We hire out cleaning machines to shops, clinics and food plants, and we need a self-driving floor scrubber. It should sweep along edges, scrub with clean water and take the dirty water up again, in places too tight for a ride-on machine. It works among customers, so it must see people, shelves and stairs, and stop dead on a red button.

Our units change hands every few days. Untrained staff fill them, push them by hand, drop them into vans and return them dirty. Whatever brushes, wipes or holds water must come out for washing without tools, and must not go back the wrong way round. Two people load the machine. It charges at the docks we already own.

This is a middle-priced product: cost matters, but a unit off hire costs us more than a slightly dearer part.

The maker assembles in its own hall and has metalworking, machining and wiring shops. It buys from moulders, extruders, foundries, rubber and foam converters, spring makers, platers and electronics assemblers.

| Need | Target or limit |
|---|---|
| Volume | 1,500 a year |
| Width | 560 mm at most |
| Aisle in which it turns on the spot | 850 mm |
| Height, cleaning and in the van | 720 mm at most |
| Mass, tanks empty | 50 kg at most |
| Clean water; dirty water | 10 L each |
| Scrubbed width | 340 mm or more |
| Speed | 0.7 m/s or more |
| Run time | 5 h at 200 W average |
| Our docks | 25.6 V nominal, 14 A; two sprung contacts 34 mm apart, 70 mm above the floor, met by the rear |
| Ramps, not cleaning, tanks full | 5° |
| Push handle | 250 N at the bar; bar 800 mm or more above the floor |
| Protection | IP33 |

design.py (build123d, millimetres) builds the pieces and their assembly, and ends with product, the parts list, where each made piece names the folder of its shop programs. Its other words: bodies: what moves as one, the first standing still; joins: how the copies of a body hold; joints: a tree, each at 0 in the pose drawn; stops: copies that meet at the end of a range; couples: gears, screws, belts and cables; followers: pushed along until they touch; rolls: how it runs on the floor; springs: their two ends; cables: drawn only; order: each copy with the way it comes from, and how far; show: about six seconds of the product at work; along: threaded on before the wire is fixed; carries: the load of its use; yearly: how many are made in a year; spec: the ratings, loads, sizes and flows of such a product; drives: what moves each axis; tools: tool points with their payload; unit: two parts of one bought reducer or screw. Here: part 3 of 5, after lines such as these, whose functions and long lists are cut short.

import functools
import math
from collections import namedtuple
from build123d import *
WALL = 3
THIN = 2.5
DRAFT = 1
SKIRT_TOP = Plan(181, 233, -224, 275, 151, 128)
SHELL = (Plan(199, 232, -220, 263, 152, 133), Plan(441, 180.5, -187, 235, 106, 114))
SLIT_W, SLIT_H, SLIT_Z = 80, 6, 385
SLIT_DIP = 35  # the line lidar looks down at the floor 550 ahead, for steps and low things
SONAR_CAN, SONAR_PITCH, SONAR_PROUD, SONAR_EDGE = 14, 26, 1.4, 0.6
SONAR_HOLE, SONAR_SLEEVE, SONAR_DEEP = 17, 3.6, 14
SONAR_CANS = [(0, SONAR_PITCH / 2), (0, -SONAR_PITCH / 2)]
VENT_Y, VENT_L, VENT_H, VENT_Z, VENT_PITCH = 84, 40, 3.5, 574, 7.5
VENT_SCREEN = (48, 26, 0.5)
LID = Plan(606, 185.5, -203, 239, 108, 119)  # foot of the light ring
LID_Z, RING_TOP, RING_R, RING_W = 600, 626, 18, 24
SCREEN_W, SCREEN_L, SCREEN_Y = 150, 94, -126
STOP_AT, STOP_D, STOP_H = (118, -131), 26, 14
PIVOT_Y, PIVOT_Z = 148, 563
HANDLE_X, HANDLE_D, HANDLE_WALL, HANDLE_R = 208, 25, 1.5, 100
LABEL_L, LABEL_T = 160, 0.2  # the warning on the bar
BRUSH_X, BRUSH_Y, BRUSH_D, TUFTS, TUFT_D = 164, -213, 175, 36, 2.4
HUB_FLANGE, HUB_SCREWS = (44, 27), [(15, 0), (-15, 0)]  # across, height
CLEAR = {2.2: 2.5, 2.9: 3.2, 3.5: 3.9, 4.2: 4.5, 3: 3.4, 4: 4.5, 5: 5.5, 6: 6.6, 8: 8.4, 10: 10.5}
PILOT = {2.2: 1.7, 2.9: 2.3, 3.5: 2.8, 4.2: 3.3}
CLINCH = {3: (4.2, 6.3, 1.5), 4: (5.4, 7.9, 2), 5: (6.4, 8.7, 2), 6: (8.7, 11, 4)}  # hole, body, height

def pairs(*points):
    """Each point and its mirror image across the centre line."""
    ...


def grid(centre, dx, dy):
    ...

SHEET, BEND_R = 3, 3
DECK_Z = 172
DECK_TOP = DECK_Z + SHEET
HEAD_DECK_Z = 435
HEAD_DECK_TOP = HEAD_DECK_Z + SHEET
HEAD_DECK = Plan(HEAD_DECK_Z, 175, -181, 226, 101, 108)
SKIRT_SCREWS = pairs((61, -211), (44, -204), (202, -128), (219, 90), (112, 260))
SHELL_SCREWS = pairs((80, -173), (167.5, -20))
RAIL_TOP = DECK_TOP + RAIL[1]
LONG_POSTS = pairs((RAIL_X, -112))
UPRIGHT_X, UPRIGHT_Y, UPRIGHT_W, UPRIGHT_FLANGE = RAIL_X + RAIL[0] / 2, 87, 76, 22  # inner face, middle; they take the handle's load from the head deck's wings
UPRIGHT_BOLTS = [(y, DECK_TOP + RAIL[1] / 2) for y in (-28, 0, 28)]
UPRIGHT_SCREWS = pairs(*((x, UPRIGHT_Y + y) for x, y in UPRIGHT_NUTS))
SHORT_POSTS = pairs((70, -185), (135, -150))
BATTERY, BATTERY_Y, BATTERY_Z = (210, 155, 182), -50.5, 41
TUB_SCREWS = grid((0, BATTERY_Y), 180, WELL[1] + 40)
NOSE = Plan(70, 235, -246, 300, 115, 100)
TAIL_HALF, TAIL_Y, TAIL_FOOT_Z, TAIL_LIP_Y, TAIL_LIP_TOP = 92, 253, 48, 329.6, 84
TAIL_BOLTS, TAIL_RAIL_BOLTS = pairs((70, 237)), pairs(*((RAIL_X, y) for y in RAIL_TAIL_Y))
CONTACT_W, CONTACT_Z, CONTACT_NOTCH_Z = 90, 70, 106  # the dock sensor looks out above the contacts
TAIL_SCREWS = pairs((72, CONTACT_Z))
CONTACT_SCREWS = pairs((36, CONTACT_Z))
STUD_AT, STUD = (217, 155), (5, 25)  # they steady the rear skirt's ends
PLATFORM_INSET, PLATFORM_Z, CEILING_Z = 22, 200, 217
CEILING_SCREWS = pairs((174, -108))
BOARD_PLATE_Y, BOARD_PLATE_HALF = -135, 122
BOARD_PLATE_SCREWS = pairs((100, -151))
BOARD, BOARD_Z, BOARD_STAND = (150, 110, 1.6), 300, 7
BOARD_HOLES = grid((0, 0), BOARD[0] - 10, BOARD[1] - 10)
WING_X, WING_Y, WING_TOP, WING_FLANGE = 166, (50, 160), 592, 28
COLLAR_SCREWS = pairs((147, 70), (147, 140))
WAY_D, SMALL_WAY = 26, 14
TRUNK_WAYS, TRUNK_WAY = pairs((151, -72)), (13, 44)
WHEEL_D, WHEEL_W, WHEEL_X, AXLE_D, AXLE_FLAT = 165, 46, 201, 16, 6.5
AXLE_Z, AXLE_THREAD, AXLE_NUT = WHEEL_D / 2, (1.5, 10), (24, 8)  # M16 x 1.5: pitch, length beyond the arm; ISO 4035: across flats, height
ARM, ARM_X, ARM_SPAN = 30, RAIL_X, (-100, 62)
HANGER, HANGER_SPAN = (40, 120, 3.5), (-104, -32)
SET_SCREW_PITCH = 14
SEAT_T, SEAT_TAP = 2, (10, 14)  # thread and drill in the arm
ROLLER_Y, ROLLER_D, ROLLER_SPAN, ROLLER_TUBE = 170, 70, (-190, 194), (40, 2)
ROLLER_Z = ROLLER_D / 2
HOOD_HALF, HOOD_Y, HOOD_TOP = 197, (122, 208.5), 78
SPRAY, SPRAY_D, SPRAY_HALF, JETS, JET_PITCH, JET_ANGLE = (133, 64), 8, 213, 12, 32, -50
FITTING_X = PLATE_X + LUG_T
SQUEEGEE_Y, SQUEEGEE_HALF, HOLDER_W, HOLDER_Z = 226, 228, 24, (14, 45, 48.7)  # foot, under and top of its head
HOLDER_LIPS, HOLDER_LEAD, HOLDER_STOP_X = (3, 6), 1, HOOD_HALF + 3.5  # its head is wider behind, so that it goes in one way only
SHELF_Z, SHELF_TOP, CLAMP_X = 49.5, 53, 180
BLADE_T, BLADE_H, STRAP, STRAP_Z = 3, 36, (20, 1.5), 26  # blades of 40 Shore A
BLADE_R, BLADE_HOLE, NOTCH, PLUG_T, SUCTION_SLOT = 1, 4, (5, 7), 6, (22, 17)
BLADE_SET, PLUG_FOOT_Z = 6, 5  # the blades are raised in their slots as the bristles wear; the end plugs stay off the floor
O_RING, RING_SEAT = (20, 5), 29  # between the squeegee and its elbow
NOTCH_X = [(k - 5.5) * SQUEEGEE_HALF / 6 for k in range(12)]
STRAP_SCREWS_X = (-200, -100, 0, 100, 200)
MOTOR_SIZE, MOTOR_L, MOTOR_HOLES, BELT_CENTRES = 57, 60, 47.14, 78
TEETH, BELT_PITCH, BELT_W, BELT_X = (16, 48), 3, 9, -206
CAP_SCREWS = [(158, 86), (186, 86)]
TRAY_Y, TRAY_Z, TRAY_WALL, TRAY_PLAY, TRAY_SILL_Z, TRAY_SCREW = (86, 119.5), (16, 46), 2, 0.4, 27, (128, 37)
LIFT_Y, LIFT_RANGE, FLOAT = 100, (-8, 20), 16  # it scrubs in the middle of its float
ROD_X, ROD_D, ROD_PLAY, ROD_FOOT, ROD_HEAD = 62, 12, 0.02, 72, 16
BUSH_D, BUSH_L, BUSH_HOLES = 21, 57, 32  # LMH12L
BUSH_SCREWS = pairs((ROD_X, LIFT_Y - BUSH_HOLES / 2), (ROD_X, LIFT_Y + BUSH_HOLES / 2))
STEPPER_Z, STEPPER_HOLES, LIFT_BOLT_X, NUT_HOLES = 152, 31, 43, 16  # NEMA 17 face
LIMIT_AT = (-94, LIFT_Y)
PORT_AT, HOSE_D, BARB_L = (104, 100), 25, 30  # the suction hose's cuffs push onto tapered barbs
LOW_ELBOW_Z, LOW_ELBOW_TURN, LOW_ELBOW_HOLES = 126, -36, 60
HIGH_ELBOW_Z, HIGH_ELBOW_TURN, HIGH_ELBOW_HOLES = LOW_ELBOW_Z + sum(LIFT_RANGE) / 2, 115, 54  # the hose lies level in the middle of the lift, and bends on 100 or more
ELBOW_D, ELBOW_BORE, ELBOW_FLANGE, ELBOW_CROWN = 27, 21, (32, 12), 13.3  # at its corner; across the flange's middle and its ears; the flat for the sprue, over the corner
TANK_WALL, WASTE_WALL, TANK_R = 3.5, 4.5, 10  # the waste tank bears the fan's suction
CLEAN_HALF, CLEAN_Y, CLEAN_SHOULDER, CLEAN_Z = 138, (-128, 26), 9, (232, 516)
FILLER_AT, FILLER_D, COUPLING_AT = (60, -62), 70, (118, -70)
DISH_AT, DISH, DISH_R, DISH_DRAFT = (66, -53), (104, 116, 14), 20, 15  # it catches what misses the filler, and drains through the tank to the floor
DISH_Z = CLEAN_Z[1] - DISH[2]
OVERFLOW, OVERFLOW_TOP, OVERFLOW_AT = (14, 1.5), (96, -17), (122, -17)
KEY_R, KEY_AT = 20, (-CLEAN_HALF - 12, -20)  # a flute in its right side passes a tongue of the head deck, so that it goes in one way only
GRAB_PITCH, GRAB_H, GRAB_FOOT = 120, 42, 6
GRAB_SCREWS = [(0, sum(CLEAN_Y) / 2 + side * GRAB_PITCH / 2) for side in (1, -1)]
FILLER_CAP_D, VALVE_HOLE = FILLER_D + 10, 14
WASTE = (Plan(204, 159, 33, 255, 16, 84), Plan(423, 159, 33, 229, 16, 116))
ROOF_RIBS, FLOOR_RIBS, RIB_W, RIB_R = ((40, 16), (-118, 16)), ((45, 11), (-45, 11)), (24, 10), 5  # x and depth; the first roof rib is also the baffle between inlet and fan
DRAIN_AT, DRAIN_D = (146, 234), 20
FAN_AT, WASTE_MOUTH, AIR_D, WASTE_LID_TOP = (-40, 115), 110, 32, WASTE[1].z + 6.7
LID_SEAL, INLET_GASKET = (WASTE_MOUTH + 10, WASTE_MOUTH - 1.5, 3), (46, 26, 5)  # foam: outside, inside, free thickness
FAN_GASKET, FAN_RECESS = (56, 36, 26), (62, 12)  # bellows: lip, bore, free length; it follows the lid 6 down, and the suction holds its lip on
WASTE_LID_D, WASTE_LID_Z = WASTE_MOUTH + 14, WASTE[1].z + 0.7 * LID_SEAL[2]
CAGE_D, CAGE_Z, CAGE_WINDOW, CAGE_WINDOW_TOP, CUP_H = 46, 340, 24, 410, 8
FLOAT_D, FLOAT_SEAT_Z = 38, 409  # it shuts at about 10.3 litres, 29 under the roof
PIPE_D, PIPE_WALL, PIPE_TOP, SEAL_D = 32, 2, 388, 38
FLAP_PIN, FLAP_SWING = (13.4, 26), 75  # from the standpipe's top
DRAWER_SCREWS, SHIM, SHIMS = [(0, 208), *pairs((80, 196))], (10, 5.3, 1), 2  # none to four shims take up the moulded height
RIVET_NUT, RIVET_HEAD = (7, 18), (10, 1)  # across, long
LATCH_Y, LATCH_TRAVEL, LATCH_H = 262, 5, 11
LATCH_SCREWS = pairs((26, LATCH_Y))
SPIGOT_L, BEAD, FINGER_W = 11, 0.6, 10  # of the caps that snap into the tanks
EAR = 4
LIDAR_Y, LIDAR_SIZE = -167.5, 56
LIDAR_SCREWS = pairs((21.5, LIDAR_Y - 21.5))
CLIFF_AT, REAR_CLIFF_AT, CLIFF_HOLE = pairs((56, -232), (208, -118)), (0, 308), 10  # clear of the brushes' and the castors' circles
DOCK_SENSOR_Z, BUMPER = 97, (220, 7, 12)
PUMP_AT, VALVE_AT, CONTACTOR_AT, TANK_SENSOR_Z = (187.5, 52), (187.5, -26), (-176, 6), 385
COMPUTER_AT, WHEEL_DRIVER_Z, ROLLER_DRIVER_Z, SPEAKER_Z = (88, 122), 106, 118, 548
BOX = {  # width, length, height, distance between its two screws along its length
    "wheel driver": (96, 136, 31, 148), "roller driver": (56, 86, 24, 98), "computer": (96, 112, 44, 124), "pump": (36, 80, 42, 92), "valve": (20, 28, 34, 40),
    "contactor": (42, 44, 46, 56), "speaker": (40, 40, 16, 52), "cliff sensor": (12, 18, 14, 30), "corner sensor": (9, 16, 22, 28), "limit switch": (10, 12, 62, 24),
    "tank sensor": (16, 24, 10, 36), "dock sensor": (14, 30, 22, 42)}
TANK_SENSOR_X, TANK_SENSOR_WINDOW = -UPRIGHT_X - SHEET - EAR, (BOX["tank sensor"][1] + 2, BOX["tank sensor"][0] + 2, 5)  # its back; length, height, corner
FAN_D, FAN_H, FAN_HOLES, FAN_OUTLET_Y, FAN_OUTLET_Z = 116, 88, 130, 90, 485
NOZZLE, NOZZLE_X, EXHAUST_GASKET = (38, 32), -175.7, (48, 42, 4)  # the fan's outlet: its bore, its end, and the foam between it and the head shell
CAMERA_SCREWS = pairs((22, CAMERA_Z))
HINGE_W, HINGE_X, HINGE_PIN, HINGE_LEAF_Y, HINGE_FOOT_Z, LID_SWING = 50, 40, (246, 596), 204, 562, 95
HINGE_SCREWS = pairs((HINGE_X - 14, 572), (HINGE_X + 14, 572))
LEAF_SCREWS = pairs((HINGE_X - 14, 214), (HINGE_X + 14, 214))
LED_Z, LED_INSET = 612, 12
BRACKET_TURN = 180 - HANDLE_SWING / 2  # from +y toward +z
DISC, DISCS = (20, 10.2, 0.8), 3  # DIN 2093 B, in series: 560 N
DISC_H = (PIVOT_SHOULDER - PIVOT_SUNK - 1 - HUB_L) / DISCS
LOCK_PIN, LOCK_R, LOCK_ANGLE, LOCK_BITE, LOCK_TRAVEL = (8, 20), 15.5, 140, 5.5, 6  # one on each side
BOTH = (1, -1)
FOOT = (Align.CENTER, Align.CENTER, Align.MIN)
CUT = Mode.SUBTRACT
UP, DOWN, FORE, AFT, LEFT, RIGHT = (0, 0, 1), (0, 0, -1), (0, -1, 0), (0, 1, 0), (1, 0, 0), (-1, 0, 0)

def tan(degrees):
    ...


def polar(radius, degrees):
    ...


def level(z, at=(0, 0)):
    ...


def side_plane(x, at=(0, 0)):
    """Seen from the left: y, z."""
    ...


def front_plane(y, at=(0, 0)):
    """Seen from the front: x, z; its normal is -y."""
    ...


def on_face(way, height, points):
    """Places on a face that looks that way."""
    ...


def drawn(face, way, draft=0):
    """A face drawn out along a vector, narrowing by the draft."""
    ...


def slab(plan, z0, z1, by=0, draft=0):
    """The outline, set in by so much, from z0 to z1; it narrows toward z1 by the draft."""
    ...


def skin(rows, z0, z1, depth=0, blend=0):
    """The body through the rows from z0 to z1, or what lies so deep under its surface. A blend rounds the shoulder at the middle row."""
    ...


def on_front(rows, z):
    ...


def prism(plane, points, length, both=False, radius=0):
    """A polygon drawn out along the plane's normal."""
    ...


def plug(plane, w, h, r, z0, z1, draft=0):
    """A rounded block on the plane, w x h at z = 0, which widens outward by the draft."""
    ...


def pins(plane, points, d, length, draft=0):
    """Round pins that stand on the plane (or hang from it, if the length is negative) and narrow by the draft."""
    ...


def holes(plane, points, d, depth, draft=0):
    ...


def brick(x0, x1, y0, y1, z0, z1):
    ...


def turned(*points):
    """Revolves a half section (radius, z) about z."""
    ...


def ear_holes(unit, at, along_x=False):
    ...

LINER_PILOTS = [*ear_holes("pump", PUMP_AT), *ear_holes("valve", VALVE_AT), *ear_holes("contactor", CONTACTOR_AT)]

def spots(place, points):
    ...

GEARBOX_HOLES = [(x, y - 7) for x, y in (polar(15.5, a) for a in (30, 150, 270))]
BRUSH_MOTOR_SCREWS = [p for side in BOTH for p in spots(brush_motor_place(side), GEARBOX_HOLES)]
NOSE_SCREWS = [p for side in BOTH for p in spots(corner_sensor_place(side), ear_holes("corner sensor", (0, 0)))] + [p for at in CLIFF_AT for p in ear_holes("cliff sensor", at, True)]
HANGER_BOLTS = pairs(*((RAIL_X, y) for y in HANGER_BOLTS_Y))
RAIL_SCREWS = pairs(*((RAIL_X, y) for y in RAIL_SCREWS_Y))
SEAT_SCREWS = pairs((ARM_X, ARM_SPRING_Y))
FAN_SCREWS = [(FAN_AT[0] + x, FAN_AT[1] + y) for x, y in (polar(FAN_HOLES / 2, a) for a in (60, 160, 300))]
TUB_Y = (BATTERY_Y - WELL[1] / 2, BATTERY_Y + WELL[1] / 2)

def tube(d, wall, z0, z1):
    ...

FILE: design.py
def holder_section():
    (foot, under, top), half = HOLDER_Z, HOLDER_W / 2
    with BuildSketch(Plane.YZ) as section:
        front, rear = ([(half - WALL, under), (half - WALL, foot), (half, foot), (half, under), (half + lip, under), (half + lip, top)] for lip in HOLDER_LIPS)
        Polygon(*rear, *[(-y, z) for y, z in front[::-1]], align=None)
    return section.sketch


def make_squeegee_holder():
    with BuildPart() as holder:
        extrude(holder_section(), SQUEEGEE_HALF, both=True)
        add(plug(level(HOLDER_Z[1]), *SUCTION_SLOT, 20, 0, 5), mode=CUT)
        top = holder.faces().sort_by(Axis.Z)[-1]
        chamfer([*top.inner_wires()[0].edges(), top.edges().sort_by(Axis.X)[0]], HOLDER_LEAD)  # they pass under the O-ring
        holes(level(HOLDER_Z[2]), [(HOLDER_STOP_X, 0)], 4, HOLDER_Z[1] - HOLDER_Z[2])  # this screw's head meets the hood's end
        holes(front_plane(HOLDER_W), [(x, STRAP_Z) for x in STRAP_SCREWS_X], 3, 2 * HOLDER_W)
    return holder.part


def blade(notches):
    with BuildPart() as strip:
        with BuildSketch() as blank:
            with Locations((0, BLADE_H / 2)):
                RectangleRounded(2 * SQUEEGEE_HALF, BLADE_H, BLADE_R)
            with Locations(*[(x, STRAP_Z - BLADE_SET / 2) for x in STRAP_SCREWS_X]):
                SlotCenterToCenter(BLADE_SET, BLADE_HOLE, rotation=90, mode=CUT)
            if notches:  # the slurry passes here
                with Locations(*[(x, 0) for x in notches]):
                    SlotOverall(2 * NOTCH[1], NOTCH[0], rotation=90, mode=CUT)
        extrude(amount=BLADE_T)
    return strip.part


def make_front_blade():
    return blade(NOTCH_X)


def make_rear_blade():
    return blade([])


def make_blade_strap():
    with BuildPart() as strap:
        with BuildSketch():
            RectangleRounded(2 * SQUEEGEE_HALF, STRAP[0], 3)
            with Locations(*[(x, 0) for x in STRAP_SCREWS_X]):
                Circle(CLEAR[3] / 2, mode=CUT)
        extrude(amount=STRAP[1])
    return strap.part


def make_squeegee_plug():
    with BuildPart() as stopper:
        with BuildSketch():
            with Locations((0, PLUG_FOOT_Z)):
                RectangleRounded(HOLDER_W - 2 * WALL, HOLDER_Z[1] - PLUG_FOOT_Z, BLADE_R, align=(Align.CENTER, Align.MIN))
        extrude(amount=PLUG_T)
    return stopper.part


Elbow = namedtuple("Elbow", "rise turn spigot pitch screw")
SQUEEGEE_ELBOW = Elbow(LOW_ELBOW_Z - SHELF_TOP, LOW_ELBOW_TURN, 0, LOW_ELBOW_HOLES, 4)
TANK_ELBOW = Elbow(DECK_Z - HIGH_ELBOW_Z, -HIGH_ELBOW_TURN, PLATFORM_Z - DECK_Z, HIGH_ELBOW_HOLES, 3)


def domed(d, z0, z1):
    """A drafted riser from z0, so wide at z1, where a dome closes it."""
    r = d / 2
    with BuildPart() as riser:
        with BuildSketch(Plane.XZ):
            with BuildLine():
                Polyline((0, z1 + r), (0, z0), (r + (z1 - z0) * tan(DRAFT), z0), (r, z1))
                CenterArc((0, z1), r, 0, 90)
            make_face()
        revolve(axis=Axis.Z)
    return riser.part.solid()


def barb_end(size):
    return Plane((*polar(BARB_L, size.turn), size.rise), z_dir=(*polar(1, size.turn), 0))


def elbow_bores(size):
    """The riser's and the barb's."""
    return [domed(ELBOW_BORE, -size.spigot, size.rise), *pins(barb_end(size), [(0, 0)], ELBOW_BORE, -BARB_L, DRAFT)]


def elbow(size):
    """z = 0 is the face of its flange."""
    (middle, ear), ears = (d / 2 for d in ELBOW_FLANGE), pairs((size.pitch / 2, 0))
    lean = 90 - math.degrees(math.asin((middle - ear) / (size.pitch / 2)))
    (x0, y0), (x1, y1) = polar(middle, lean), polar(ear, lean)
    side = [(x1 + size.pitch / 2, y1), (x0, y0), (-x0, y0), (-x1 - size.pitch / 2, y1)]
    with BuildPart() as body:
        with BuildSketch() as flange:
            Polygon(*side, *[(x, -y) for x, y in side[::-1]], align=None)
            Circle(middle)
            with Locations(*ears):
                Circle(ear)
        add(drawn(flange.sketch.face(), Vector(0, 0, EAR), DRAFT))
        add(domed(ELBOW_D, 0, size.rise))
        split(bisect_by=level(size.rise + ELBOW_CROWN), keep=Keep.BOTTOM)
        add(pins(barb_end(size), [(0, 0)], HOSE_D, -BARB_L, -DRAFT))
        if size.spigot:
            add(pins(Plane.XY, [(0, 0)], HOSE_D + 4, -size.spigot, DRAFT))
        for bore in elbow_bores(size):
            add(bore, mode=CUT)
        holes(Plane.XY, ears, CLEAR[size.screw], EAR, -DRAFT)
    return body.part


def make_squeegee_elbow():
    return elbow(SQUEEGEE_ELBOW)


def make_tank_elbow():
    return elbow(TANK_ELBOW)


# ---- Tanks
OVERFLOW_AXIS = Plane((*OVERFLOW_AT, CLEAN_Z[0]), z_dir=Vector(*OVERFLOW_TOP, DISH_Z) - Vector(*OVERFLOW_AT, CLEAN_Z[0]))
OVERFLOW_L = round(math.dist((*OVERFLOW_TOP, DISH_Z), (*OVERFLOW_AT, CLEAN_Z[0])))
OVERFLOW_SPAN = (-3, OVERFLOW_L)


def keyed_plan(by=0):
    """The tank's width, with the flute in its right side."""
    with BuildSketch(level(CLEAN_Z[0])) as plan:
        Rectangle(2 * (CLEAN_HALF - by), 400)
        with Locations(KEY_AT):
            Circle(KEY_R + by, mode=CUT)
        fillet(plan.vertices().sort_by_distance((*KEY_AT, 0))[:2], TANK_R - by)
    return Solid.extrude(plan.sketch.face(), (0, 0, CLEAN_Z[1] - CLEAN_Z[0]))


def filler_dish(by=0):
    w, l, deep = DISH
    with BuildPart() as dish:
        add(plug(level(CLEAN_Z[1], DISH_AT), w + 2 * by, l + 2 * by, DISH_R + by, -deep - by, 1, DISH_DRAFT))
        fillet(dish.edges().group_by(Axis.Z)[0], 4 + by)
    return dish.part


def clean_body(by=0):
    (front, rear), (foot, top), ledge = CLEAN_Y, CLEAN_Z, HEAD_DECK_TOP
    with BuildPart() as body:
        with BuildSketch(Plane.YZ) as section:
            out = CLEAN_SHOULDER + TANK_R
            Polygon((front + by, foot + by), (rear - by, foot + by), (rear - by, ledge + by), (rear + out - by, ledge + by), (rear + out - by, top - by), (front - out + by, top - by), (front - out + by, ledge + by), (front + by, ledge + by), align=None)
            fillet([v for v in section.vertices() if front - 1 < v.X < rear + 1 and v.Y > foot + 20], 2 + by)
            fillet([v for v in section.vertices() if v.Y < foot + 20 or not front - out / 2 < v.X < rear + out / 2], TANK_R + 2 - by)
        extrude(amount=CLEAN_HALF - by, both=True)
        fillet(body.faces().filter_by(Axis.X).edges(), TANK_R - by)
        add(keyed_plan(by), mode=Mode.INTERSECT)
        add(filler_dish(by), mode=CUT)
    return body.part

def make_clean_tank():
    with BuildPart() as tank:
        add(clean_body())
        add(clean_body(TANK_WALL), mode=CUT)
        holes(level(DISH_Z), [FILLER_AT], FILLER_D, -2 * TANK_WALL)
        holes(level(CLEAN_Z[1]), GRAB_SCREWS, RIVET_NUT[0], -2 * TANK_WALL)
        holes(level(CLEAN_Z[0]), [COUPLING_AT], VALVE_HOLE, 2 * TANK_WALL)
        holes(OVERFLOW_AXIS.offset(-2), [(0, 0)], OVERFLOW[0], OVERFLOW_L + 4)
    return tank.part


def make_overflow_pipe():
    return tube(*OVERFLOW, *OVERFLOW_SPAN)


def bead(r, grip):
    """Section of a bead that snaps under a hole's edge; its back is a ramp too, so that a hand pulls it out."""
    catch = -grip - 0.2
    return [(r - 0.6, -SPIGOT_L), (r + BEAD, catch - 1.5), (r + BEAD, catch - 1), (r, catch)]


def make_filler_cap():
    r = FILLER_D / 2
    with BuildPart() as cap:
        turned((0, 2.5), (0, 0), (r - 2, 0), (r - 1.8, -SPIGOT_L), *bead(r, TANK_WALL), (r, 0), (FILLER_CAP_D / 2, 0), (FILLER_CAP_D / 2, 2.5))
        add(plug(level(2.5), 60, 2.6, 1, 0, 14, -DRAFT))  # grip
        holes(Plane.XY, [(0, 15)], 1.5, 2.5)  # vent
    return cap.part


def waste_ribs(by=0):
    """The tank's cross-section, with the ribs that keep roof and floor from being sucked in."""
    (low, high), (wide, narrow), half = (plan.z for plan in WASTE), (w / 2 for w in RIB_W), WASTE[0].half + 10

    def dent(x, z, deep):
        grow = by * math.tan(math.atan2(abs(deep), wide - narrow) / 2)
        return [(x - wide - grow, z), (x - narrow - grow, z + deep), (x + narrow + grow, z + deep), (x + wide + grow, z)]

    def edge(z, inward, ribs):
        return [(-half, z), *(point for x, deep in sorted(ribs) for point in dent(x, z, inward * deep)), (half, z)]

    with BuildSketch(front_plane(300)) as section:
        Polygon(*edge(low + by, 1, FLOOR_RIBS), *edge(high - by, -1, ROOF_RIBS)[::-1], align=None)
        corners = section.vertices().filter_by(lambda v: abs(v.X) < half - 1).group_by(Axis.Y)
        fillet(corners[0] + corners[-1], RIB_R + 1 - by)
        fillet([v for group in corners[1:-1] for v in section.vertices() if any((v - old).center().length < 0.01 for old in group)], RIB_R - 1 + by)
    return Solid.extrude(section.sketch.face(), (0, -300, 0))


def waste_body(by=0):
    with BuildPart() as body:
        add(skin(WASTE, WASTE[0].z + by, WASTE[1].z - by, by))
        fillet(body.edges().group_by(Axis.Z)[0] + body.edges().group_by(Axis.Z)[-1], TANK_R - by)
        add(waste_ribs(by), mode=Mode.INTERSECT)
    return body.part


def make_waste_tank():
    with BuildPart() as tank:
        add(waste_body())
        add(waste_body(WASTE_WALL), mode=CUT)
        holes(level(WASTE[1].z), [FAN_AT], WASTE_MOUTH, -2 * WASTE_WALL)
        holes(level(WASTE[1].z), DRAWER_SCREWS, RIVET_NUT[0], -2 * WASTE_WALL)
        holes(level(WASTE[0].z), [PORT_AT], SEAL_D, 2 * WASTE_WALL)
        holes(side_plane(WASTE[0].half), [DRAIN_AT], DRAIN_D, -2 * WASTE_WALL)
    return tank.part


def make_waste_lid():
    """z = 0 lies on its seal. The air passes through the cage above the float, until this rises and shuts the port."""
    top, low, seat, lintel = (z - WASTE_LID_Z for z in (WASTE_LID_TOP, CAGE_Z, FLOAT_SEAT_Z, CAGE_WINDOW_TOP))
    port, cage, mouth, window = (d / 2 for d in (AIR_D, CAGE_D, WASTE_MOUTH, CAGE_WINDOW))
    under, grip = top - THIN, WASTE_LID_Z - WASTE[1].z + WASTE_WALL
    with BuildPart() as lid:
        turned((port - 0.3, top), (port, seat), (port + 1.7, seat), (port + 2, under), (cage - 2.4, under), (cage - 1.6, low), (cage, low), (cage + 0.8, under), (33, under), (42, 0),
               (mouth - 1.8, 0), (mouth - 1.65, -SPIGOT_L), (mouth - 0.6, -SPIGOT_L), (mouth - 0.3, 2 - SPIGOT_L), (mouth - 0.3, 0), (WASTE_LID_D / 2, 0), (WASTE_LID_D / 2, 1.5), (WASTE_LID_D / 2 - 3, THIN), (43, THIN), (34, top))
        for turn in (0, 90):
            add(prism(Plane.XZ.rotated((0, 0, turn)), [(-window, low - 1), (window, low - 1), (window - 1.5, lintel), (1.5 - window, lintel)], 30, both=True), mode=CUT)
        for turn in (0, 180):  # two sprung fingers
            with BuildSketch(Plane.XZ.rotated((0, 0, turn - 6))):
                Polygon(*bead(mouth, grip), (mouth - 0.9, 1.3 - grip), (mouth - 0.9, -SPIGOT_L), align=None)
            revolve(axis=Axis.Z, revolution_arc=12)
        add([brick(x * (mouth - 4), x * (mouth + 2), y * FINGER_W / 2, y * (FINGER_W / 2 + 1.5), -SPIGOT_L, 0) for x in BOTH for y in BOTH], mode=CUT)
    return lid.part


def make_strainer_cup():
    r = CAGE_D / 2 + 0.03
    with BuildPart() as cup:
        turned((0, -2), (r + 1.8, -2), (r + 2, CUP_H), (r + 0.1, CUP_H), (r, 0), (0, 0))
        holes(Plane.XY, [polar(14, a) for a in range(0, 360, 45)], 5, -2)
    return cup.part


def make_pipe_seal():
    """z = 0 lies under the tank; its thin flange rides up onto the inlet gasket."""
    outside, bore, hole, pipe = INLET_GASKET[0] / 2, INLET_GASKET[1] / 2, SEAL_D / 2, PIPE_D / 2
    with BuildPart() as seal:
        turned((bore, -0.8), (outside, -0.8), (outside + 0.6, 0), (hole + 0.4, 0), (hole + 0.4, 12), (hole - 0.8, 14), (pipe - 0.4, 14), (pipe - 0.4, 0), (bore, 0))
    return seal.part


def make_standpipe():
    return tube(PIPE_D, PIPE_WALL, 0, PIPE_TOP - WASTE[0].z)


def make_lid_seal():
    return ring(*LID_SEAL)


def make_inlet_gasket():
    return ring(*INLET_GASKET)


def make_exhaust_gasket():
    with BuildPart() as gasket:
        with BuildSketch():
            RectangleRounded(*EXHAUST_GASKET[:2], 6)
            RectangleRounded(*NOZZLE, 4, mode=CUT)
        extrude(amount=EXHAUST_GASKET[2])
    return gasket.part


def make_control_board():
    with BuildPart() as board:
        with BuildSketch():
            RectangleRounded(*BOARD[:2], 3)
            with Locations(*BOARD_HOLES):
                Circle(1.6, mode=CUT)
        extrude(amount=BOARD[2])
    return board.part


# ---- Standard parts
HEADS = {3: (5.7, 1.65, 2), 4: (7.6, 2.2, 2.5), 5: (9.5, 2.75, 3), 6: (10.5, 3.3, 4)}  # ISO 7380: head, height, key
LOCK_NUTS = {6: (10, 7), 8: (13, 9.2), 10: (16, 11.4)}  # ISO 7040: across flats, height
PAN_HEADS = {2.2: (4.2, 1.8), 2.9: (5.5, 2.4), 3.5: (6.6, 2.9), 4.2: (8, 3.5)}


def key_socket(z, across, deep):
    with BuildSketch(level(z)) as hexagon:
        RegularPolygon(across / 2, 6, major_radius=False)
    extrude(hexagon.sketch, -deep, mode=CUT)


def make_screw(d, length):
    head, high, key = HEADS[d]
    with BuildPart() as screw:
        turned((0, -length), (0.38 * d, -length), (d / 2, 0.12 * d - length), (d / 2, 0), (head / 2, 0), (head / 2, 0.15 * high), (0.42 * head, 0.6 * high), (0.22 * head + 0.2, high), (0, high))
        key_socket(high, key, 0.6 * high)
    return screw.part


def make_tapping_screw(d, length):
    head, high = PAN_HEADS[d]
    with BuildPart() as screw:
        turned((0, -length), (0.1 * d, -length), (d / 2, 0.8 * d - length), (d / 2, 0), (head / 2, 0), (head / 2, 0.55 * high), (0.33 * head, high), (0, high))
        add([brick(-w, w, -l, l, 0.45 * high, high) for w, l in ((0.1 * d, 0.45 * d), (0.45 * d, 0.1 * d))], mode=CUT)
    return screw.part


def make_thumb_screw(d, length):
    with BuildPart() as screw:
        turned((0, -length), (d / 2, -length), (d / 2, 0), (2 * d, 0), (2 * d, d - 1), (2 * d - 0.5, d - 0.5), (0, d - 0.5))
    return screw.part


def make_set_screw(d, length):
    with BuildPart() as screw:
        turned((0, -length), (0.4 * d, -length), (d / 2, 0.1 * d - length), (d / 2, 0), (0, 0))
        key_socket(0, d / 2, d / 2)
    return screw.part


def make_shoulder_screw(d, shoulder, thread, length):  # ISO 7379; z = 0 is the shoulder's foot
    head, high = d + 5 + (d > 8), 0.7 * d
    with BuildPart() as screw:
        turned((0, -length), (thread / 2, -length), (thread / 2, 0), (d / 2 - 0.01, 0), (d / 2 - 0.01, shoulder), (head / 2, shoulder), (head / 2, shoulder + high), (0, shoulder + high))
        key_socket(shoulder + high, d / 2, high / 2)
    return screw.part


def make_nut(d, across, high):
    with BuildPart() as nut:
        with BuildSketch():
            RegularPolygon(across / 2, 6, major_radius=False)
            Circle(d / 2, mode=CUT)
        extrude(amount=high)
    return nut.part


def make_clinch_nut(d):
    hole, body, high = CLINCH[d]
    with BuildPart() as nut:
        turned((d / 2, -0.9), (hole / 2, -0.9), (hole / 2, 0), (body / 2, 0), (body / 2, high), (d / 2, high))
    return nut.part


def make_rivet_nut():  # drawn without the bulge that setting raises under the wall
    (body, length), (head, high) = RIVET_NUT, RIVET_HEAD
    with BuildPart() as nut:
        turned((0, 1 - length), (0, -length), (body / 2 - 0.4, -length), (body / 2, 0.4 - length), (body / 2, 0), (head / 2, 0), (head / 2, high), (2.8, high), (2.8, -6), (2.5, -6), (2.5, 1 - length))
    return nut.part


def make_grommet():
    r = WAY_D / 2
    with BuildPart() as grommet:
        turned((r - 1.3, -1.5), (r + 0.4, -1.5), (r + 0.8, 0), (r, 0), (r, SHEET), (r + 1.5, SHEET), (r + 1.5, SHEET + 1.5), (r - 1.3, SHEET + 1.5))
    return grommet.part


def make_slot_grommet():
    w, l = TRUNK_WAY
    with BuildPart() as grommet:
        add([plug(Plane.XY, w + 2 * lip, l + 2 * lip, 20, z0, z1) for lip, z0, z1 in ((0.6, -1.5, 0), (0, 0, SHEET), (1.5, SHEET, SHEET + 1.5))])
        add(plug(Plane.XY, w - 2.6, l - 2.6, 20, -2, SHEET + 2), mode=CUT)
    return grommet.part


def make_cable_bush():
    r = SMALL_WAY / 2
    with BuildPart() as bush:
        turned((r - 2, -SHEET), (r + 0.25, -SHEET), (r + 0.25, 0), (r + 2, 0), (r + 2, 1.5), (r - 2, 1.5))
    return bush.part


def make_o_ring():
    with BuildPart() as seal:
        Torus(sum(O_RING) / 2, O_RING[1] / 2)
    return seal.part


def make_pad(size):
    with BuildPart() as pad:
        Box(*size, align=FOOT)
    return pad.part


def make_stud():
    d, length = STUD
    with BuildPart() as stud:
        turned((0, 0), (d / 2, 0), (d / 2, length - 0.6), (d / 2 - 0.6, length), (0, length))
    return stud.part


def ring(outside, inside, length):
    return tube(outside, (outside - inside) / 2, 0, length)


def make_flanged_bush():
    with BuildPart() as bush:
        turned((5.02, -12), (6, -12), (6, 0), (9, 0), (9, 1), (5.02, 1))
    return bush.part


def make_e_clip():
    with BuildPart() as clip:
        add(ring(16, 8, 1))
        add(prism(Plane.XY, [(0, -3.3), (9, -4.5), (9, 4.5), (0, 3.3)], 1), mode=CUT)
    return clip.part


def make_disc_spring():
    """As fitted: half of its cone is pressed out."""
    outside, inside, t = DISC
    with BuildPart() as disc:
        turned((outside / 2, 0), (outside / 2, t), (inside / 2, DISC_H), (inside / 2, DISC_H - t))
    return disc.part


def make_rod(d, length):
    with BuildPart() as rod:
        Cylinder(d / 2, length, align=FOOT)
        chamfer(rod.edges().filter_by(GeomType.CIRCLE), 0.04 * d)
    return rod.part


JACK_HIGH, JACK_SUNK = 0.55, 3


def make_unit(name, fins=0, barrel=False, screw=3):
    """A cased unit with two screw ears and a socket at each end; it stands on z = 0."""
    w, l, h, pitch = BOX[name]
    with BuildPart() as unit:
        add(plug(Plane.XY, w, l, min(4, w / 4), 0, h / 2 if barrel else h))
        if barrel:
            add(pins(front_plane(l / 2, (0, h - w / 2)), [(0, 0)], w - 1, l))
        add(plug(Plane.XY, min(w, 12), pitch + 10, 3, 0, EAR))
        holes(Plane.XY, ear_holes(name, (0, 0)), CLEAR[screw], EAR)
        if fins:
            with Locations(level(h)):
                with GridLocations(w / (fins + 1), 0, fins, 1):
                    Box(w / (fins + 1) / 2, l - 24, 10, mode=CUT)
        if w > 18 and not barrel:
            add([plug(front_plane(y, (0, JACK_HIGH * h)), 0.7 * w, h / 4, 1, -JACK_SUNK, 0) for y in (-l / 2, l / 2 - JACK_SUNK)], mode=CUT)  # keyed sockets
    return unit.part


def make_hub_stator():
    r, end = AXLE_D / 2, -ARM - AXLE_THREAD[1]
    with BuildPart() as axle:
        turned((3.6, end), (r - 1, end), (r - 0.02, end + 1), (r - 0.02, 0), (13, 0), (13, 7.5), (10, 7.5), (10, 16), (55, 16), (55, 46), (10, 46), (10, 49), (0, 49), (0, -10), (3.6, -10))
        add(brick(-r, r, AXLE_FLAT, r + 1, 3 - ARM, -2), mode=CUT)
    return axle.part


def make_hub_wheel():
    r, inner = WHEEL_D / 2, WHEEL_X - WHEEL_W / 2 - ARM_X - ARM / 2
    outer = inner + WHEEL_W
    with BuildPart() as wheel:
        turned((10.04, inner), (20, inner), (24, inner + 3), (62, inner + 3), (64, inner), (r, inner), (r, outer), (64, outer), (62, outer - 3), (24, outer - 3), (20, outer), (0, outer), (0, 49.2), (10.04, 49.2), (10.04, 47), (55.5, 47), (55.5, 15), (10.04, 15))
        fillet(wheel.edges().filter_by(GeomType.CIRCLE).group_by(SortBy.RADIUS)[-1], 7)
        for z in (-8, 8):  # tread grooves
            add(tube(WHEEL_D + 2, 3, inner + WHEEL_W / 2 + z - 1.5, inner + WHEEL_W / 2 + z + 1.5), mode=CUT)
    return wheel.part


Castor = namedtuple("Castor", "d width high trail stem")
BIG_CASTOR, SMALL_CASTOR = Castor(60, 54, NOSE.z, 18, 10), Castor(40, 38, TAIL_FOOT_Z, 14, 8)


def make_castor_stem(castor):
    with BuildPart() as stem:
        turned((0, 15), (castor.stem / 2, 15), (castor.stem / 2, 0), (0.8 * castor.stem, 0), (0.8 * castor.stem, -3), (3.5, -3), (3.5, -0.4 * castor.d), (0, -0.4 * castor.d))
    return stem.part


def make_castor_fork(castor):
    axle, gap = side_plane(0, (castor.trail, castor.d / 2 - castor.high)), 0.32 * castor.width
    with BuildPart() as fork:
        add(pins(axle.offset(-gap / 2), [(0, 0)], 0.86 * castor.d, gap))
        add(pins(level(-3.2), [(0, 0)], gap, -0.5 * castor.d))
        holes(Plane.XY, [(0, 0)], 7.1, -0.4 * castor.d - 0.2)
        holes(axle.offset(-gap), [(0, 0)], 6.1, 2 * gap)
    return fork.part


def make_castor_wheels(castor):
    r, out, inner = castor.d / 2, castor.width / 2, 0.16 * castor.width + 0.2
    with BuildPart() as wheels:
        half = [(3, inner), (r, inner), (r, out), (0.72 * r, out), (0.7 * r, out - 2), (0, out - 2)]
        turned(*half, *[(x, -z) for x, z in half[::-1]])
        fillet(wheels.edges().filter_by(GeomType.CIRCLE).group_by(SortBy.RADIUS)[-1], 2.5)
    return wheels.part


def make_gear_motor():
    with BuildPart() as motor:
        add(pins(Plane.XY, [(0, -7)], 37, -24) + pins(level(-24), [(0, -7)], 34.5, -31) + pins(level(-55), [(0, -7)], 10, -2.5) + pins(Plane.XY, [(0, 0)], 12, 6))
        holes(Plane.XY, GEARBOX_HOLES, 3, -4)
        holes(level(-6), [(0, 0)], 6.06, 12)
    return motor.part


def make_motor_shaft(start, end, flat):
    with BuildPart() as shaft:
        add(pins(level(start), [(0, 0)], 6, end - start))
        add(brick(-3, 3, 2.5, 3, end - flat, end), mode=CUT)
    return shaft.part


def make_bristle_ring():
    root, tip = Vector(17, 0, 24), Vector(BRUSH_D / 2 - 0.4, 0, TUFT_D / 2)
    with BuildPart() as bristles:
        add(tube(42, 12, HUB_FLANGE[1] - 8, HUB_FLANGE[1]))
        holes(level(HUB_FLANGE[1]), HUB_SCREWS, PILOT[2.9], -8)
        with PolarLocations(0, TUFTS):
            add(Solid.make_cylinder(TUFT_D / 2, (tip - root).length, Plane(root, z_dir=tip - root)))
    return bristles.part


def make_bristle_sleeve():
    with BuildPart() as sleeve:
        with BuildSketch(level(ROLLER_SPAN[0] + 1)):
            Circle(ROLLER_D / 2)
            with PolarLocations(ROLLER_D / 2 - 2, 12, 15):
                Rectangle(20, 6, mode=CUT)
            Circle(ROLLER_TUBE[0] / 2 + 0.03, mode=CUT)
        extrude(amount=ROLLER_SPAN[1] - ROLLER_SPAN[0] - 2)
    return sleeve.part


def make_roller_motor():
    with BuildPart() as motor:
        add(plug(Plane.XY, MOTOR_SIZE, MOTOR_SIZE, 4, -8, 0))
        add(pins(Plane.XY, [(0, 0)], MOTOR_SIZE - 1, -MOTOR_L) + pins(Plane.XY, [(0, 0)], 38.1, 1.6))
        holes(Plane.XY, grid((0, 0), MOTOR_HOLES, MOTOR_HOLES), 4, -8)
        holes(level(-20), [(0, 0)], 6.06, 22)
    return motor.part


PULLEY_R = [teeth * BELT_PITCH / math.pi / 2 - 0.38 for teeth in TEETH]
PULLEY_HUB, PULLEY_SCREW_Z = 17, 16.5


def make_pulley(which, bore):
    r = PULLEY_R[which]
    with BuildPart() as pulley:
        turned((bore / 2, 0), (r + 2.3, 0), (r + 2.3, 1), (r, 1), (r, 12), (r + 2.3, 12), (r + 2.3, 13), (PULLEY_HUB / 2, 13), (PULLEY_HUB / 2, 20), (bore / 2, 20))
        with BuildSketch(level(1)):
            with PolarLocations(r - 0.3, TEETH[which]):
                Circle(0.9)
        extrude(amount=11, mode=CUT)
        holes(front_plane(0), [(0, PULLEY_SCREW_Z)], 4, -PULLEY_HUB)
    return pulley.part


def make_belt():
    def loop(grow):
        small, large = (r + grow for r in PULLEY_R)
        lean = math.degrees(math.asin((large - small) / BELT_CENTRES))
        (x0, y0), (x1, y1) = polar(large, lean), polar(small, lean)
        y1 += BELT_CENTRES
        return Wire([Edge.make_three_point_arc((-x0, y0), (0, -large), (x0, y0)), Edge.make_line((x0, y0), (x1, y1)), Edge.make_three_point_arc((x1, y1), (0, BELT_CENTRES + small), (-x1, y1)), Edge.make_line((-x1, y1), (-x0, y0))])

    with BuildPart() as belt:
        extrude(Face(loop(1.3), [loop(0.01)]), BELT_W, dir=(0, 0, 1))
    return belt.part


def make_stepper():
    with BuildPart() as motor:
        add(plug(Plane.XY, 42.3, 42.3, 4.5, 0, 34))
        add(pins(Plane.XY, [(0, 0)], 22, -2))
        holes(Plane.XY, grid((0, 0), STEPPER_HOLES, STEPPER_HOLES), 3, 4.5)
        holes(level(-2), [(0, 0)], 8.06, 22)
    return motor.part


def make_lead_nut():
    with BuildPart() as nut:
        turned((4, 3.5), (4, -11.5), (5.1, -11.5), (5.1, 0), (11, 0), (11, 3.5))
        holes(Plane.XY, [(0, side * NUT_HOLES / 2) for side in BOTH], 3, 3.5)
    return nut.part


def make_ball_bush():
    with BuildPart() as bush:
        add(plug(Plane.XY, 27, BUSH_HOLES + 10, 11, 0, 6))
        Cylinder(BUSH_D / 2, BUSH_L, align=FOOT)
        holes(Plane.XY, [(0, 0)], ROD_D + 0.02, BUSH_L)
        holes(Plane.XY, [(0, side * BUSH_HOLES / 2) for side in BOTH], CLEAR[4], 6)
    return bush.part


FEED_Z, FEED_L = 14.5, 16


def make_push_in(outlet):
    with BuildPart() as fitting:
        Cylinder(6.5, 20, align=FOOT)
        if outlet:
            add(pins(front_plane(0), [(0, FEED_Z)], 10, -FEED_L))
            holes(Plane.XY, [(0, 0)], 5, 17)
            holes(front_plane(0), [(0, FEED_Z)], 4, -FEED_L)
        holes(Plane.XY, [(0, 0)], SPRAY_D - 0.09, SPRAY_HALF - FITTING_X)  # its collet grips the tube
    return fitting.part


def make_coupling_socket():
    with BuildPart() as socket:
        turned((0, -WALL - 5), (6, -WALL - 5), (6, 0), (10, 0), (10, 26), (8.5, 26), (5.05, 21), (5.05, 6), (0, 6))
        add(pins(side_plane(9), [(0, 9)], 6, 7))
        holes(side_plane(0), [(0, 9)], 4, 16)
    return socket.part


def make_coupling_plug():
    with BuildPart() as valve:
        turned((2.5, 8), (2.5, -19), (4.4, -19), (5, -18), (5, -3), (10, -3), (10, 0), (VALVE_HOLE / 2, 0), (VALVE_HOLE / 2, 8))
    return valve.part


def make_fan():
    outlet = side_plane(NOZZLE_X - FAN_AT[0], (FAN_OUTLET_Y - FAN_AT[1], FAN_OUTLET_Z - HEAD_DECK_TOP))
    with BuildPart() as fan:
        turned((0, 24), (AIR_D / 2, 24), (AIR_D / 2, FAN_RECESS[1]), (FAN_RECESS[0] / 2, FAN_RECESS[1]), (FAN_RECESS[0] / 2, 0), (FAN_D / 2, 0), (FAN_D / 2, 66), (34, 72), (34, FAN_H), (0, FAN_H))
        add(plug(outlet, NOZZLE[0] + 6, NOZZLE[1] + 6, 6, 0, 114))
        add(plug(outlet, *NOZZLE, 4, 0, 74), mode=CUT)
        ears = [(x - FAN_AT[0], y - FAN_AT[1]) for x, y in FAN_SCREWS]
        add(pins(Plane.XY, ears, 18, EAR))
        holes(Plane.XY, ears, CLEAR[3], EAR)
    return fan.part


def make_fan_gasket():
    """As fitted, with its lip on the waste lid at z = 0."""
    (lip, bore), top = (d / 2 for d in FAN_GASKET[:2]), HEAD_DECK_TOP + FAN_RECESS[1] - WASTE_LID_TOP
    folds = [(lip - 2, 4), (bore, 7), (lip - 4, 11), (bore, 15), (bore, top)]
    with BuildPart() as bellows:
        turned((lip - 5, -0.5), (lip, -0.5), (lip, 1.5), *[(r + 2.5, z) for r, z in folds[1:-1]], (lip - 2, top - 2), (lip - 2, top), *folds[:0:-1])
    return bellows.part


def make_air_filter():  # its frame; the mesh in the windows is left out
    """It pushes over the strainer cup; z = 0 is the cage's foot."""
    r, top, lintel = CAGE_D / 2, WASTE_LID_TOP - THIN - CAGE_Z, CAGE_WINDOW_TOP - CAGE_Z
    with BuildPart() as sleeve:
        turned((r + 1.79, -2), (r + 3.5, -2), (r + 3.5, top), (r + 2.1, top), (r + 1.99, CUP_H))
        add([brick(-w, w, -l, l, CUP_H + 2, lintel) for w, l in ((CAGE_WINDOW / 2, CAGE_D), (CAGE_D, CAGE_WINDOW / 2))], mode=CUT)
    return sleeve.part


def make_inlet_valve():
    """It is cemented on the standpipe, whose top is z = 0, and blows at the tank's side wall, away from the fan."""
    (x, z), r, seat = FLAP_PIN, SEAL_D / 2 - 0.7, FLAP_PIN[0] - 1.4
    with BuildPart() as body:
        turned((PIPE_D / 2 + 0.05, -12), (r, -12), (r, z + 2), (0, z + 2), (0, z - 2), (10.8, z - 2), (10.8, 0), (PIPE_D / 2 + 0.05, 0))
        add([brick(seat, r, -r, r, 1, z + 2), brick(0, r, -10.5, 10.5, 2.5, z - 3)], mode=CUT)
        add([brick(seat, x + 2, side * 6, side * 9, z - 1.7, z + 2) for side in BOTH])
        holes(front_plane(9), [(x, z)], 1.5, 18)
    return body.part


def make_inlet_flap():
    x, z = FLAP_PIN
    with BuildPart() as flap:
        add([brick(x - 1.4, x + 0.2, -12.4, 12.4, 1.2, z - 2.4), brick(x - 0.8, x + 0.2, -5.8, 5.8, z - 3, z)])
        add(pins(front_plane(5.8), [(x, z)], 2.4, 11.6) + pins(front_plane(9), [(x, z)], 1.4, 18))
    return flap.part


def make_drain_spout():
    r = DRAIN_D / 2
    with BuildPart() as spout:
        turned((r - 2, -WASTE_WALL), (r, -WASTE_WALL), (r, 0), (r + 4, 0), (r + 4, 3), (r + 1, 3), (r + 1, 9), (r + 3.5, 9), (r + 3.5, 22), (0, 22), (0, 19), (r - 2, 19))
    return spout.part


def make_tank_handle():
    reach, r = GRAB_PITCH / 2, 9
    with BuildPart() as handle:
        with BuildSketch(side_plane(-r)) as section:
            RectangleRounded(GRAB_PITCH - 14, 2 * GRAB_H, 18)
            RectangleRounded(GRAB_PITCH - 30, 2 * GRAB_H - 20, 10, mode=CUT)
            Rectangle(2 * GRAB_PITCH, 2 * GRAB_H, align=(Align.CENTER, Align.MAX), mode=CUT)
        extrude(amount=2 * r)
        add([plug(level(0, (0, side * (reach - 1))), 2 * r, 20, 4, 0, GRAB_FOOT) for side in BOTH])
        holes(Plane.XY, [(0, side * reach) for side in BOTH], CLEAR[5], GRAB_FOOT)
    return handle.part


def make_warning_label():
    """Along z; it covers the side of the bar that faces whoever pushes."""
    bore = HANDLE_D + 0.06
    with BuildPart() as label:
        add(ring(bore + 2 * LABEL_T, bore, LABEL_L))
        add(brick(-4, HANDLE_D, -HANDLE_D, HANDLE_D, -1, LABEL_L + 1), mode=CUT)
    return label.part


def make_latch_case():
    with BuildPart() as case:
        add([plug(Plane.XY, 36, 16, 2, 0, LATCH_H), plug(Plane.XY, 2 * LATCH_SCREWS[0][0] + 12, 12, 3, 0, EAR)])
        add([brick(-14.2, 14.2, -6.2, 6.2, 1.5, LATCH_H - 1.5), brick(-10.2, 10.2, 1.1, 6.2, 1.5, LATCH_H)], mode=CUT)
        holes(Plane.XY, [(x, 0) for x, y in LATCH_SCREWS], CLEAR[4], EAR)
    return case.part


def make_latch_bolt():
    """Its nose stands behind the rear shell's hem, which rides over its ramp on the way in; a thumb presses the pad down."""
    face, pad, top = SHELL[0].rear + 0.3 - LATCH_Y, LATCH_H + LATCH_TRAVEL, SHELL[0].z + LATCH_TRAVEL - 0.5 - SKIRT_TOP.z
    with BuildPart() as bolt:
        add(brick(-14, 14, -6, 6, 1.5 + LATCH_TRAVEL, LATCH_H - 1.5))
        add(prism(side_plane(-10), [(face, LATCH_H - 2), (6, LATCH_H - 2), (6, pad), (16, pad), (16, pad + 1.5), (9.5, pad + 1.5), (face + 0.8, top), (face, top)], 20))
    return bolt.part


def make_bumper_switch():
    with BuildPart() as strip:
        add(plug(Plane.XY, *BUMPER[:2], 2, 0, BUMPER[2]))
    return strip.part


def make_vent_screen():
    w, h, t = VENT_SCREEN
    with BuildPart() as screen:
        with BuildSketch():
            RectangleRounded(w, h, 2)
            with GridLocations(2.5, 0, 16, 1):
                Rectangle(1.5, h - 6, mode=CUT)
        extrude(amount=t)
    return screen.part


POLE_Y, PLUG_Z = 7, BATTERY_Z + BATTERY[2] - 11


def make_battery():
    w, l, h = BATTERY
    with BuildPart() as battery:
        add(plug(Plane.XY, w, l, 8, 0, h))
        fillet(battery.edges().group_by(Axis.Z)[0], 4)
        add([plug(level(h, (0, side * 24)), 110, 26, 8, -24, 0) for side in BOTH] + [brick(-48, 48, -20, 20, h - 24, h - 10)], mode=CUT)  # handle
        add(plug(side_plane(-w / 2, (0, PLUG_Z - BATTERY_Z)), 32, 12, 2, 0, 12), mode=CUT)
    return battery.part


def make_battery_plug():
    with BuildPart() as body:
        add(plug(Plane.XY, 36, 16, 2, 0, 20))
        add(plug(Plane.XY, 32.08, 12.08, 2, -11, 0))
        holes(level(-11), pairs((POLE_Y, 0)), 5.4, 31)
        holes(level(-11), [(0, 0)], 4.4, 31)  # signal pins
    return body.part


def make_lidar():
    with BuildPart() as lidar:
        add(plug(Plane.XY, LIDAR_SIZE, LIDAR_SIZE, 6, 0, 17))
        Cylinder(26, 40, align=FOOT)
        fillet(lidar.edges().group_by(Axis.Z)[-1], 3)
        holes(Plane.XY, [(x, y - LIDAR_Y) for x, y in LIDAR_SCREWS], 3, 6)
    return lidar.part


def make_camera():
    with BuildPart() as camera:
        add(plug(Plane.XY, 84, 22, 6, 0, 29.5))
        holes(level(29.5), [(-26, 0), (0, 0), (26, 0)], 9, -1)
        holes(Plane.XY, [(x, 0) for x, z in CAMERA_SCREWS], 3, 6)
    return camera.part


def make_slit_sensor():
    lean = math.degrees(math.asin(on_front(SHELL, SLIT_Z).z_dir.Z))
    with BuildPart() as sensor:
        add(plug(Plane.XY, SLIT_W + 10, 16, 3, -WALL - 4, -WALL))
        add(plug(Plane.XY.offset(-WALL).rotated((SLIT_DIP + lean, 0, 0)), SLIT_W, 9, 2, -18, -4.5))
        add(plug(Plane.XY, SLIT_W - 0.4, SLIT_H - 0.4, SLIT_H, -WALL, -0.5))
    return sensor.part


def make_sonar_pair():
    with BuildPart() as sonar:
        add(plug(Plane.XY, 18, SONAR_PITCH + 18, 18, -SONAR_DEEP, -SONAR_SLEEVE))
        add(pins(level(-SONAR_SLEEVE), SONAR_CANS, SONAR_CAN, SONAR_SLEEVE + SONAR_PROUD - 0.5))
    return sonar.part


def make_screen():
    with BuildPart() as screen:
        add(plug(Plane.XY, SCREEN_W + 13, SCREEN_L + 9, 2, -9, 0))
        add(plug(Plane.XY, SCREEN_W - 2.1, SCREEN_L - 2.1, 1, 0, WALL - 0.1))
    return screen.part


def make_stop_body():
    with BuildPart() as body:
        turned((0, -23), (7, -23), (7, -10), (8, -10), (8, 0), (10, 0), (10, 3), (0, 3))
    return body.part


def make_stop_head():
    r = STOP_D / 2
    with BuildPart() as head:
        turned((0, 3), (10.2, 3), (10.2, 1), (r - 1, 1), (r - 0.4, STOP_H - 3), (r, STOP_H - 3), (r, STOP_H), (r - 3, STOP_H), (0, STOP_H - 0.8))
        fillet(head.edges().filter_by(GeomType.CIRCLE).group_by(Axis.Z)[-1].sort_by(SortBy.RADIUS)[-1], 1)
    return head.part


def make_led_strip():
    with BuildPart() as strip:
        add(slab(LID, LID_Z + THIN, LED_Z + 5, LED_INSET - 2, 0.6))
        add(slab(LID, LID_Z + THIN, LED_Z + 6, LED_INSET - 0.03, 0.6), mode=CUT)
    return strip.part


def make_fixed_leaf():
    back, foot = HEAD_DECK.rear - HINGE_PIN[0], HINGE_FOOT_Z - HINGE_PIN[1]
    with BuildPart() as leaf:
        add(brick(-HINGE_W / 2, HINGE_W / 2, back, back + 10, foot, -8))
        for x in (-HINGE_W / 2, 13):
            add(prism(side_plane(x), [(back + 9, -17), (4, -4.4), (0, 0), (-4, -4), (back + 9, -8)], HINGE_W / 2 - 13))
            add(pins(side_plane(x), [(0, 0)], 12, HINGE_W / 2 - 13))
        add(pins(side_plane(-14), [(0, 0)], 6, 28))
        add(prism(side_plane(-14), [(back + 9, -17), polar(12, -LID_SWING), polar(6.5, -LID_SWING), (back + 9, -8)], 28))  # stop
        points = [(x - HINGE_X, z - HINGE_PIN[1]) for x, z in HINGE_SCREWS if x > 0]
        holes(front_plane(back), points, CLEAR[5], -10)
        holes(front_plane(back + 6), points, 10.5, -4)
    return leaf.part


def make_moving_leaf():
    top = LID_Z - HINGE_PIN[1]
    with BuildPart() as leaf:
        add([brick(-HINGE_W / 2, HINGE_W / 2, HINGE_LEAF_Y + 1 - HINGE_PIN[0], -7, 0, top), brick(-12.9, 12.9, -8, 11, 0, top)])
        add(pins(side_plane(-12.9), [(0, 0)], 12, 25.8))
        holes(side_plane(-13), [(0, 0)], 6.04, 26)
        holes(Plane.XY, [(x - HINGE_X, y - HINGE_PIN[0]) for x, y in LEAF_SCREWS if x > 0], CLEAR[4.2], top)
    return leaf.part


def make_contact_block():
    with BuildPart() as block:
        add(plug(Plane.XY, CONTACT_W, 24, 3, 0, 6))
        holes(Plane.XY, [(x, 0) for x, z in CONTACT_SCREWS], CLEAR[4], 6)
    return block.part


def make_contact_plate():
    with BuildPart() as plate:
        add(plug(level(6), 22, 18, 2, 0, 1.5))
    return plate.part


def make_rocker():
    with BuildPart() as rocker:
        add([brick(-9.5, 9.5, -6.35, 6.35, -11, 0), brick(-10.5, 10.5, -7.5, 7.5, 0, 2), brick(-3.9, 3.9, -2.4, 2.4, -17, -11)])
        add([brick(-9.64, 9.64, -4, 4, -5, 0), brick(-6, 6, -6.49, 6.49, -5, 0)])  # spring ribs that grip the cut-out
        add(prism(front_plane(5), [(-8.3, 2), (8.3, 2), (8.3, 5), (-8.3, 3)], 10))
    return rocker.part


def make_float():
    with BuildPart() as ball:
        Sphere(FLOAT_D / 2)
    return ball.part


# ---- Where the small parts sit
SEATS = {}


def fit(piece, way, height, points, travel=25):
    """Seats copies of a small part on a face that looks that way, and gives the step that puts them in."""
    seats = SEATS.setdefault(piece, [])
    seats += on_face(way, height, points)
    return {"put": [f"{piece}-{n + 1}" for n in range(len(seats) - len(points), len(seats))], "from": way, "travel": travel}


def fit_on(piece, planes, travel=14):
    seats = SEATS.setdefault(piece, [])
    seats += [plane.location for plane in planes]
    return [{"put": [f"{piece}-{len(seats) - len(planes) + n + 1}"], "from": tuple(plane.z_dir), "travel": travel} for n, plane in enumerate(planes)]


SIDES = ((1, LEFT), (-1, RIGHT))
ROLLER_AT = (ROLLER_Y, ROLLER_Z)
STRAP_Y = HOLDER_W / 2 + BLADE_T
SCREW = "Screw M3x8"

LOCKS = {side: tuple(a + b for a, b in zip((PIVOT_Y, PIVOT_Z), polar(LOCK_R, BRACKET_TURN + side * LOCK_ANGLE))) for side in BOTH}
BRUSHES = [Pos(side * BRUSH_X, BRUSH_Y) * Rot(0, 0, 180 + side * 30) for side in BOTH]
NUTS = {  # clinch nuts and studs, by the sheet that they are pressed into
    "Main deck-1": [fit("Clinch nut M4", DOWN, DECK_Z, SKIRT_SCREWS + LATCH_SCREWS, 6), {**fit("Stud M5x25", DOWN, DECK_TOP, pairs(STUD_AT), 30), "from": UP}],
    **{f"Upright-{n}": [fit("Clinch nut M5", DOWN, HEAD_DECK_Z - SHEET, UPRIGHT_SCREWS[n - 1::2], 6)] for n in (1, 2)},
    **{f"Wheel hanger-{n}": [fit("Clinch nut M6", DOWN, DECK_Z - HANGER[2], HANGER_BOLTS[n - 1::2], 8)] for n in (1, 2)},
    "Drive plate-1": [fit("Clinch nut M4", LEFT, -HOOD_HALF, [TRAY_SCREW], 6)],
    "Battery tub-1": [fit("Clinch nut M5", DOWN, DECK_Z - SHEET, TUB_SCREWS, 6)],
    "Tail bracket-1": [fit("Clinch nut M5", DOWN, DECK_Z - SHEET, TAIL_BOLTS + TAIL_RAIL_BOLTS, 6), fit("Clinch nut M5", FORE, TAIL_LIP_Y - SHEET, TAIL_SCREWS, 6), fit("Clinch nut M4", FORE, TAIL_LIP_Y - SHEET, CONTACT_SCREWS, 6)],
    "Lift bracket-1": [fit("Clinch nut M5", DOWN, DECK_Z - SHEET, pairs((LIFT_BOLT_X, LIFT_Y)), 6)],
    "Carrier-1": [fit("Clinch nut M4", DOWN, HOOD_TOP, BUSH_SCREWS, 6)],
    "Idle plate-1": [fit("Clinch nut M4", RIGHT, HOOD_HALF, CAP_SCREWS, 6)],
    "Board plate-1": [fit("Clinch nut M4", DOWN, HEAD_DECK_Z - SHEET, BOARD_PLATE_SCREWS, 6), {**fit("Standoff", FORE, BOARD_PLATE_Y + SHEET, [(x, BOARD_Z + z) for x, z in BOARD_HOLES], 12), "from": AFT}],
    "Head deck-1": [fit("Clinch nut M4", DOWN, HEAD_DECK_Z, SHELL_SCREWS, 6), fit("Clinch nut M4", DOWN, WING_TOP - SHEET, COLLAR_SCREWS, 6), fit("Clinch nut M5", FORE, HEAD_DECK.rear - SHEET, HINGE_SCREWS, 6)],
}
FIX = {  # machine screws without a lock nut come with a locking patch, which their standard's name doesn't say
    "tub": fit("Screw M5x10", UP, DECK_TOP, TUB_SCREWS),
    "tail": fit("Screw M5x10", UP, DECK_TOP, TAIL_BOLTS),
    "lift bracket": fit("Screw M5x10", UP, DECK_TOP, pairs((LIFT_BOLT_X, LIFT_Y))),
    "short posts": fit("Screw M5x16", UP, DECK_TOP, SHORT_POSTS),
    "nose": fit("Screw M5x16", DOWN, NOSE.z, SHORT_POSTS),
    "rails": fit("Screw M5x16", DOWN, DECK_Z, RAIL_SCREWS),
    "long posts": fit("Screw M5x30", DOWN, DECK_Z, LONG_POSTS, 35),
    "tail ears": fit("Screw M5x25", UP, RAIL_TOP, TAIL_RAIL_BOLTS, 30),
    **{f"{name} upright": fit("Screw M6x16", way, side * (UPRIGHT_X + SHEET), [(UPRIGHT_Y + y, z) for y, z in UPRIGHT_BOLTS]) for name, (side, way) in zip(("left", "right"), SIDES)},
    "upright tops": fit("Screw M5x10", UP, HEAD_DECK_TOP, UPRIGHT_SCREWS),
    "head deck": fit("Screw M5x16", UP, HEAD_DECK_TOP, LONG_POSTS),
    "hangers": fit("Screw M6x30", UP, RAIL_TOP, HANGER_BOLTS, 35),
    "rods": fit("Screw M6x16", UP, DECK_TOP, pairs((ROD_X, LIFT_Y))),
    "left axle": fit("Set screw M6x8", UP, AXLE_Z + AXLE_FLAT + 8, [(ARM_X + side * SET_SCREW_PITCH / 2, 0) for side in BOTH]),
    "right axle": fit("Set screw M6x8", UP, AXLE_Z + AXLE_FLAT + 8, [(-ARM_X + side * SET_SCREW_PITCH / 2, 0) for side in BOTH]),
    "upper seats": fit("Screw M4x12", DOWN, DECK_Z - SEAT_T, SEAT_SCREWS),
    "left seat": fit("Screw M4x8", UP, AXLE_Z + ARM / 2 + SEAT_T, SEAT_SCREWS[:1]),
    "right seat": fit("Screw M4x8", UP, AXLE_Z + ARM / 2 + SEAT_T, SEAT_SCREWS[1:]),
    "left bristles": fit("Tapping screw 2.9x9.5", UP, HUB_FLANGE[1] + THIN, spots(BRUSHES[0], HUB_SCREWS)),
    "right bristles": fit("Tapping screw 2.9x9.5", UP, HUB_FLANGE[1] + THIN, spots(BRUSHES[1], HUB_SCREWS)),
    "brush motors": fit("Screw M3x6", DOWN, NOSE.z, BRUSH_MOTOR_SCREWS),
    "nose sensors": fit(SCREW, UP, NOSE.z + SHEET + EAR, NOSE_SCREWS),
    "wheel driver": fit(SCREW, AFT, TUB_Y[1] + SHEET + EAR, ear_holes("wheel driver", (0, WHEEL_DRIVER_Z), True)),
    "roller driver": fit(SCREW, FORE, TUB_Y[0] - SHEET - EAR, ear_holes("roller driver", (0, ROLLER_DRIVER_Z), True)),
    "limit switch": fit(SCREW, DOWN, DECK_Z - EAR, ear_holes("limit switch", LIMIT_AT)),
    "liner units": fit("Tapping screw 3.5x13", UP, PLATFORM_Z + EAR, LINER_PILOTS),
    "ceiling": fit("Tapping screw 3.5x13", UP, CEILING_Z + SHEET, CEILING_SCREWS),
    "head units": fit(SCREW, UP, HEAD_DECK_TOP + EAR, [*FAN_SCREWS, *ear_holes("computer", COMPUTER_AT)]),
    "speaker": fit(SCREW, RIGHT, WING_X - SHEET - EAR, ear_holes("speaker", (VENT_Y, SPEAKER_Z), True)),
    "tank sensor": fit(SCREW, RIGHT, TANK_SENSOR_X, ear_holes("tank sensor", (UPRIGHT_Y, TANK_SENSOR_Z), True)),
    "rear cliff sensor": fit(SCREW, UP, TAIL_FOOT_Z + SHEET + EAR, ear_holes("cliff sensor", REAR_CLIFF_AT, True)),
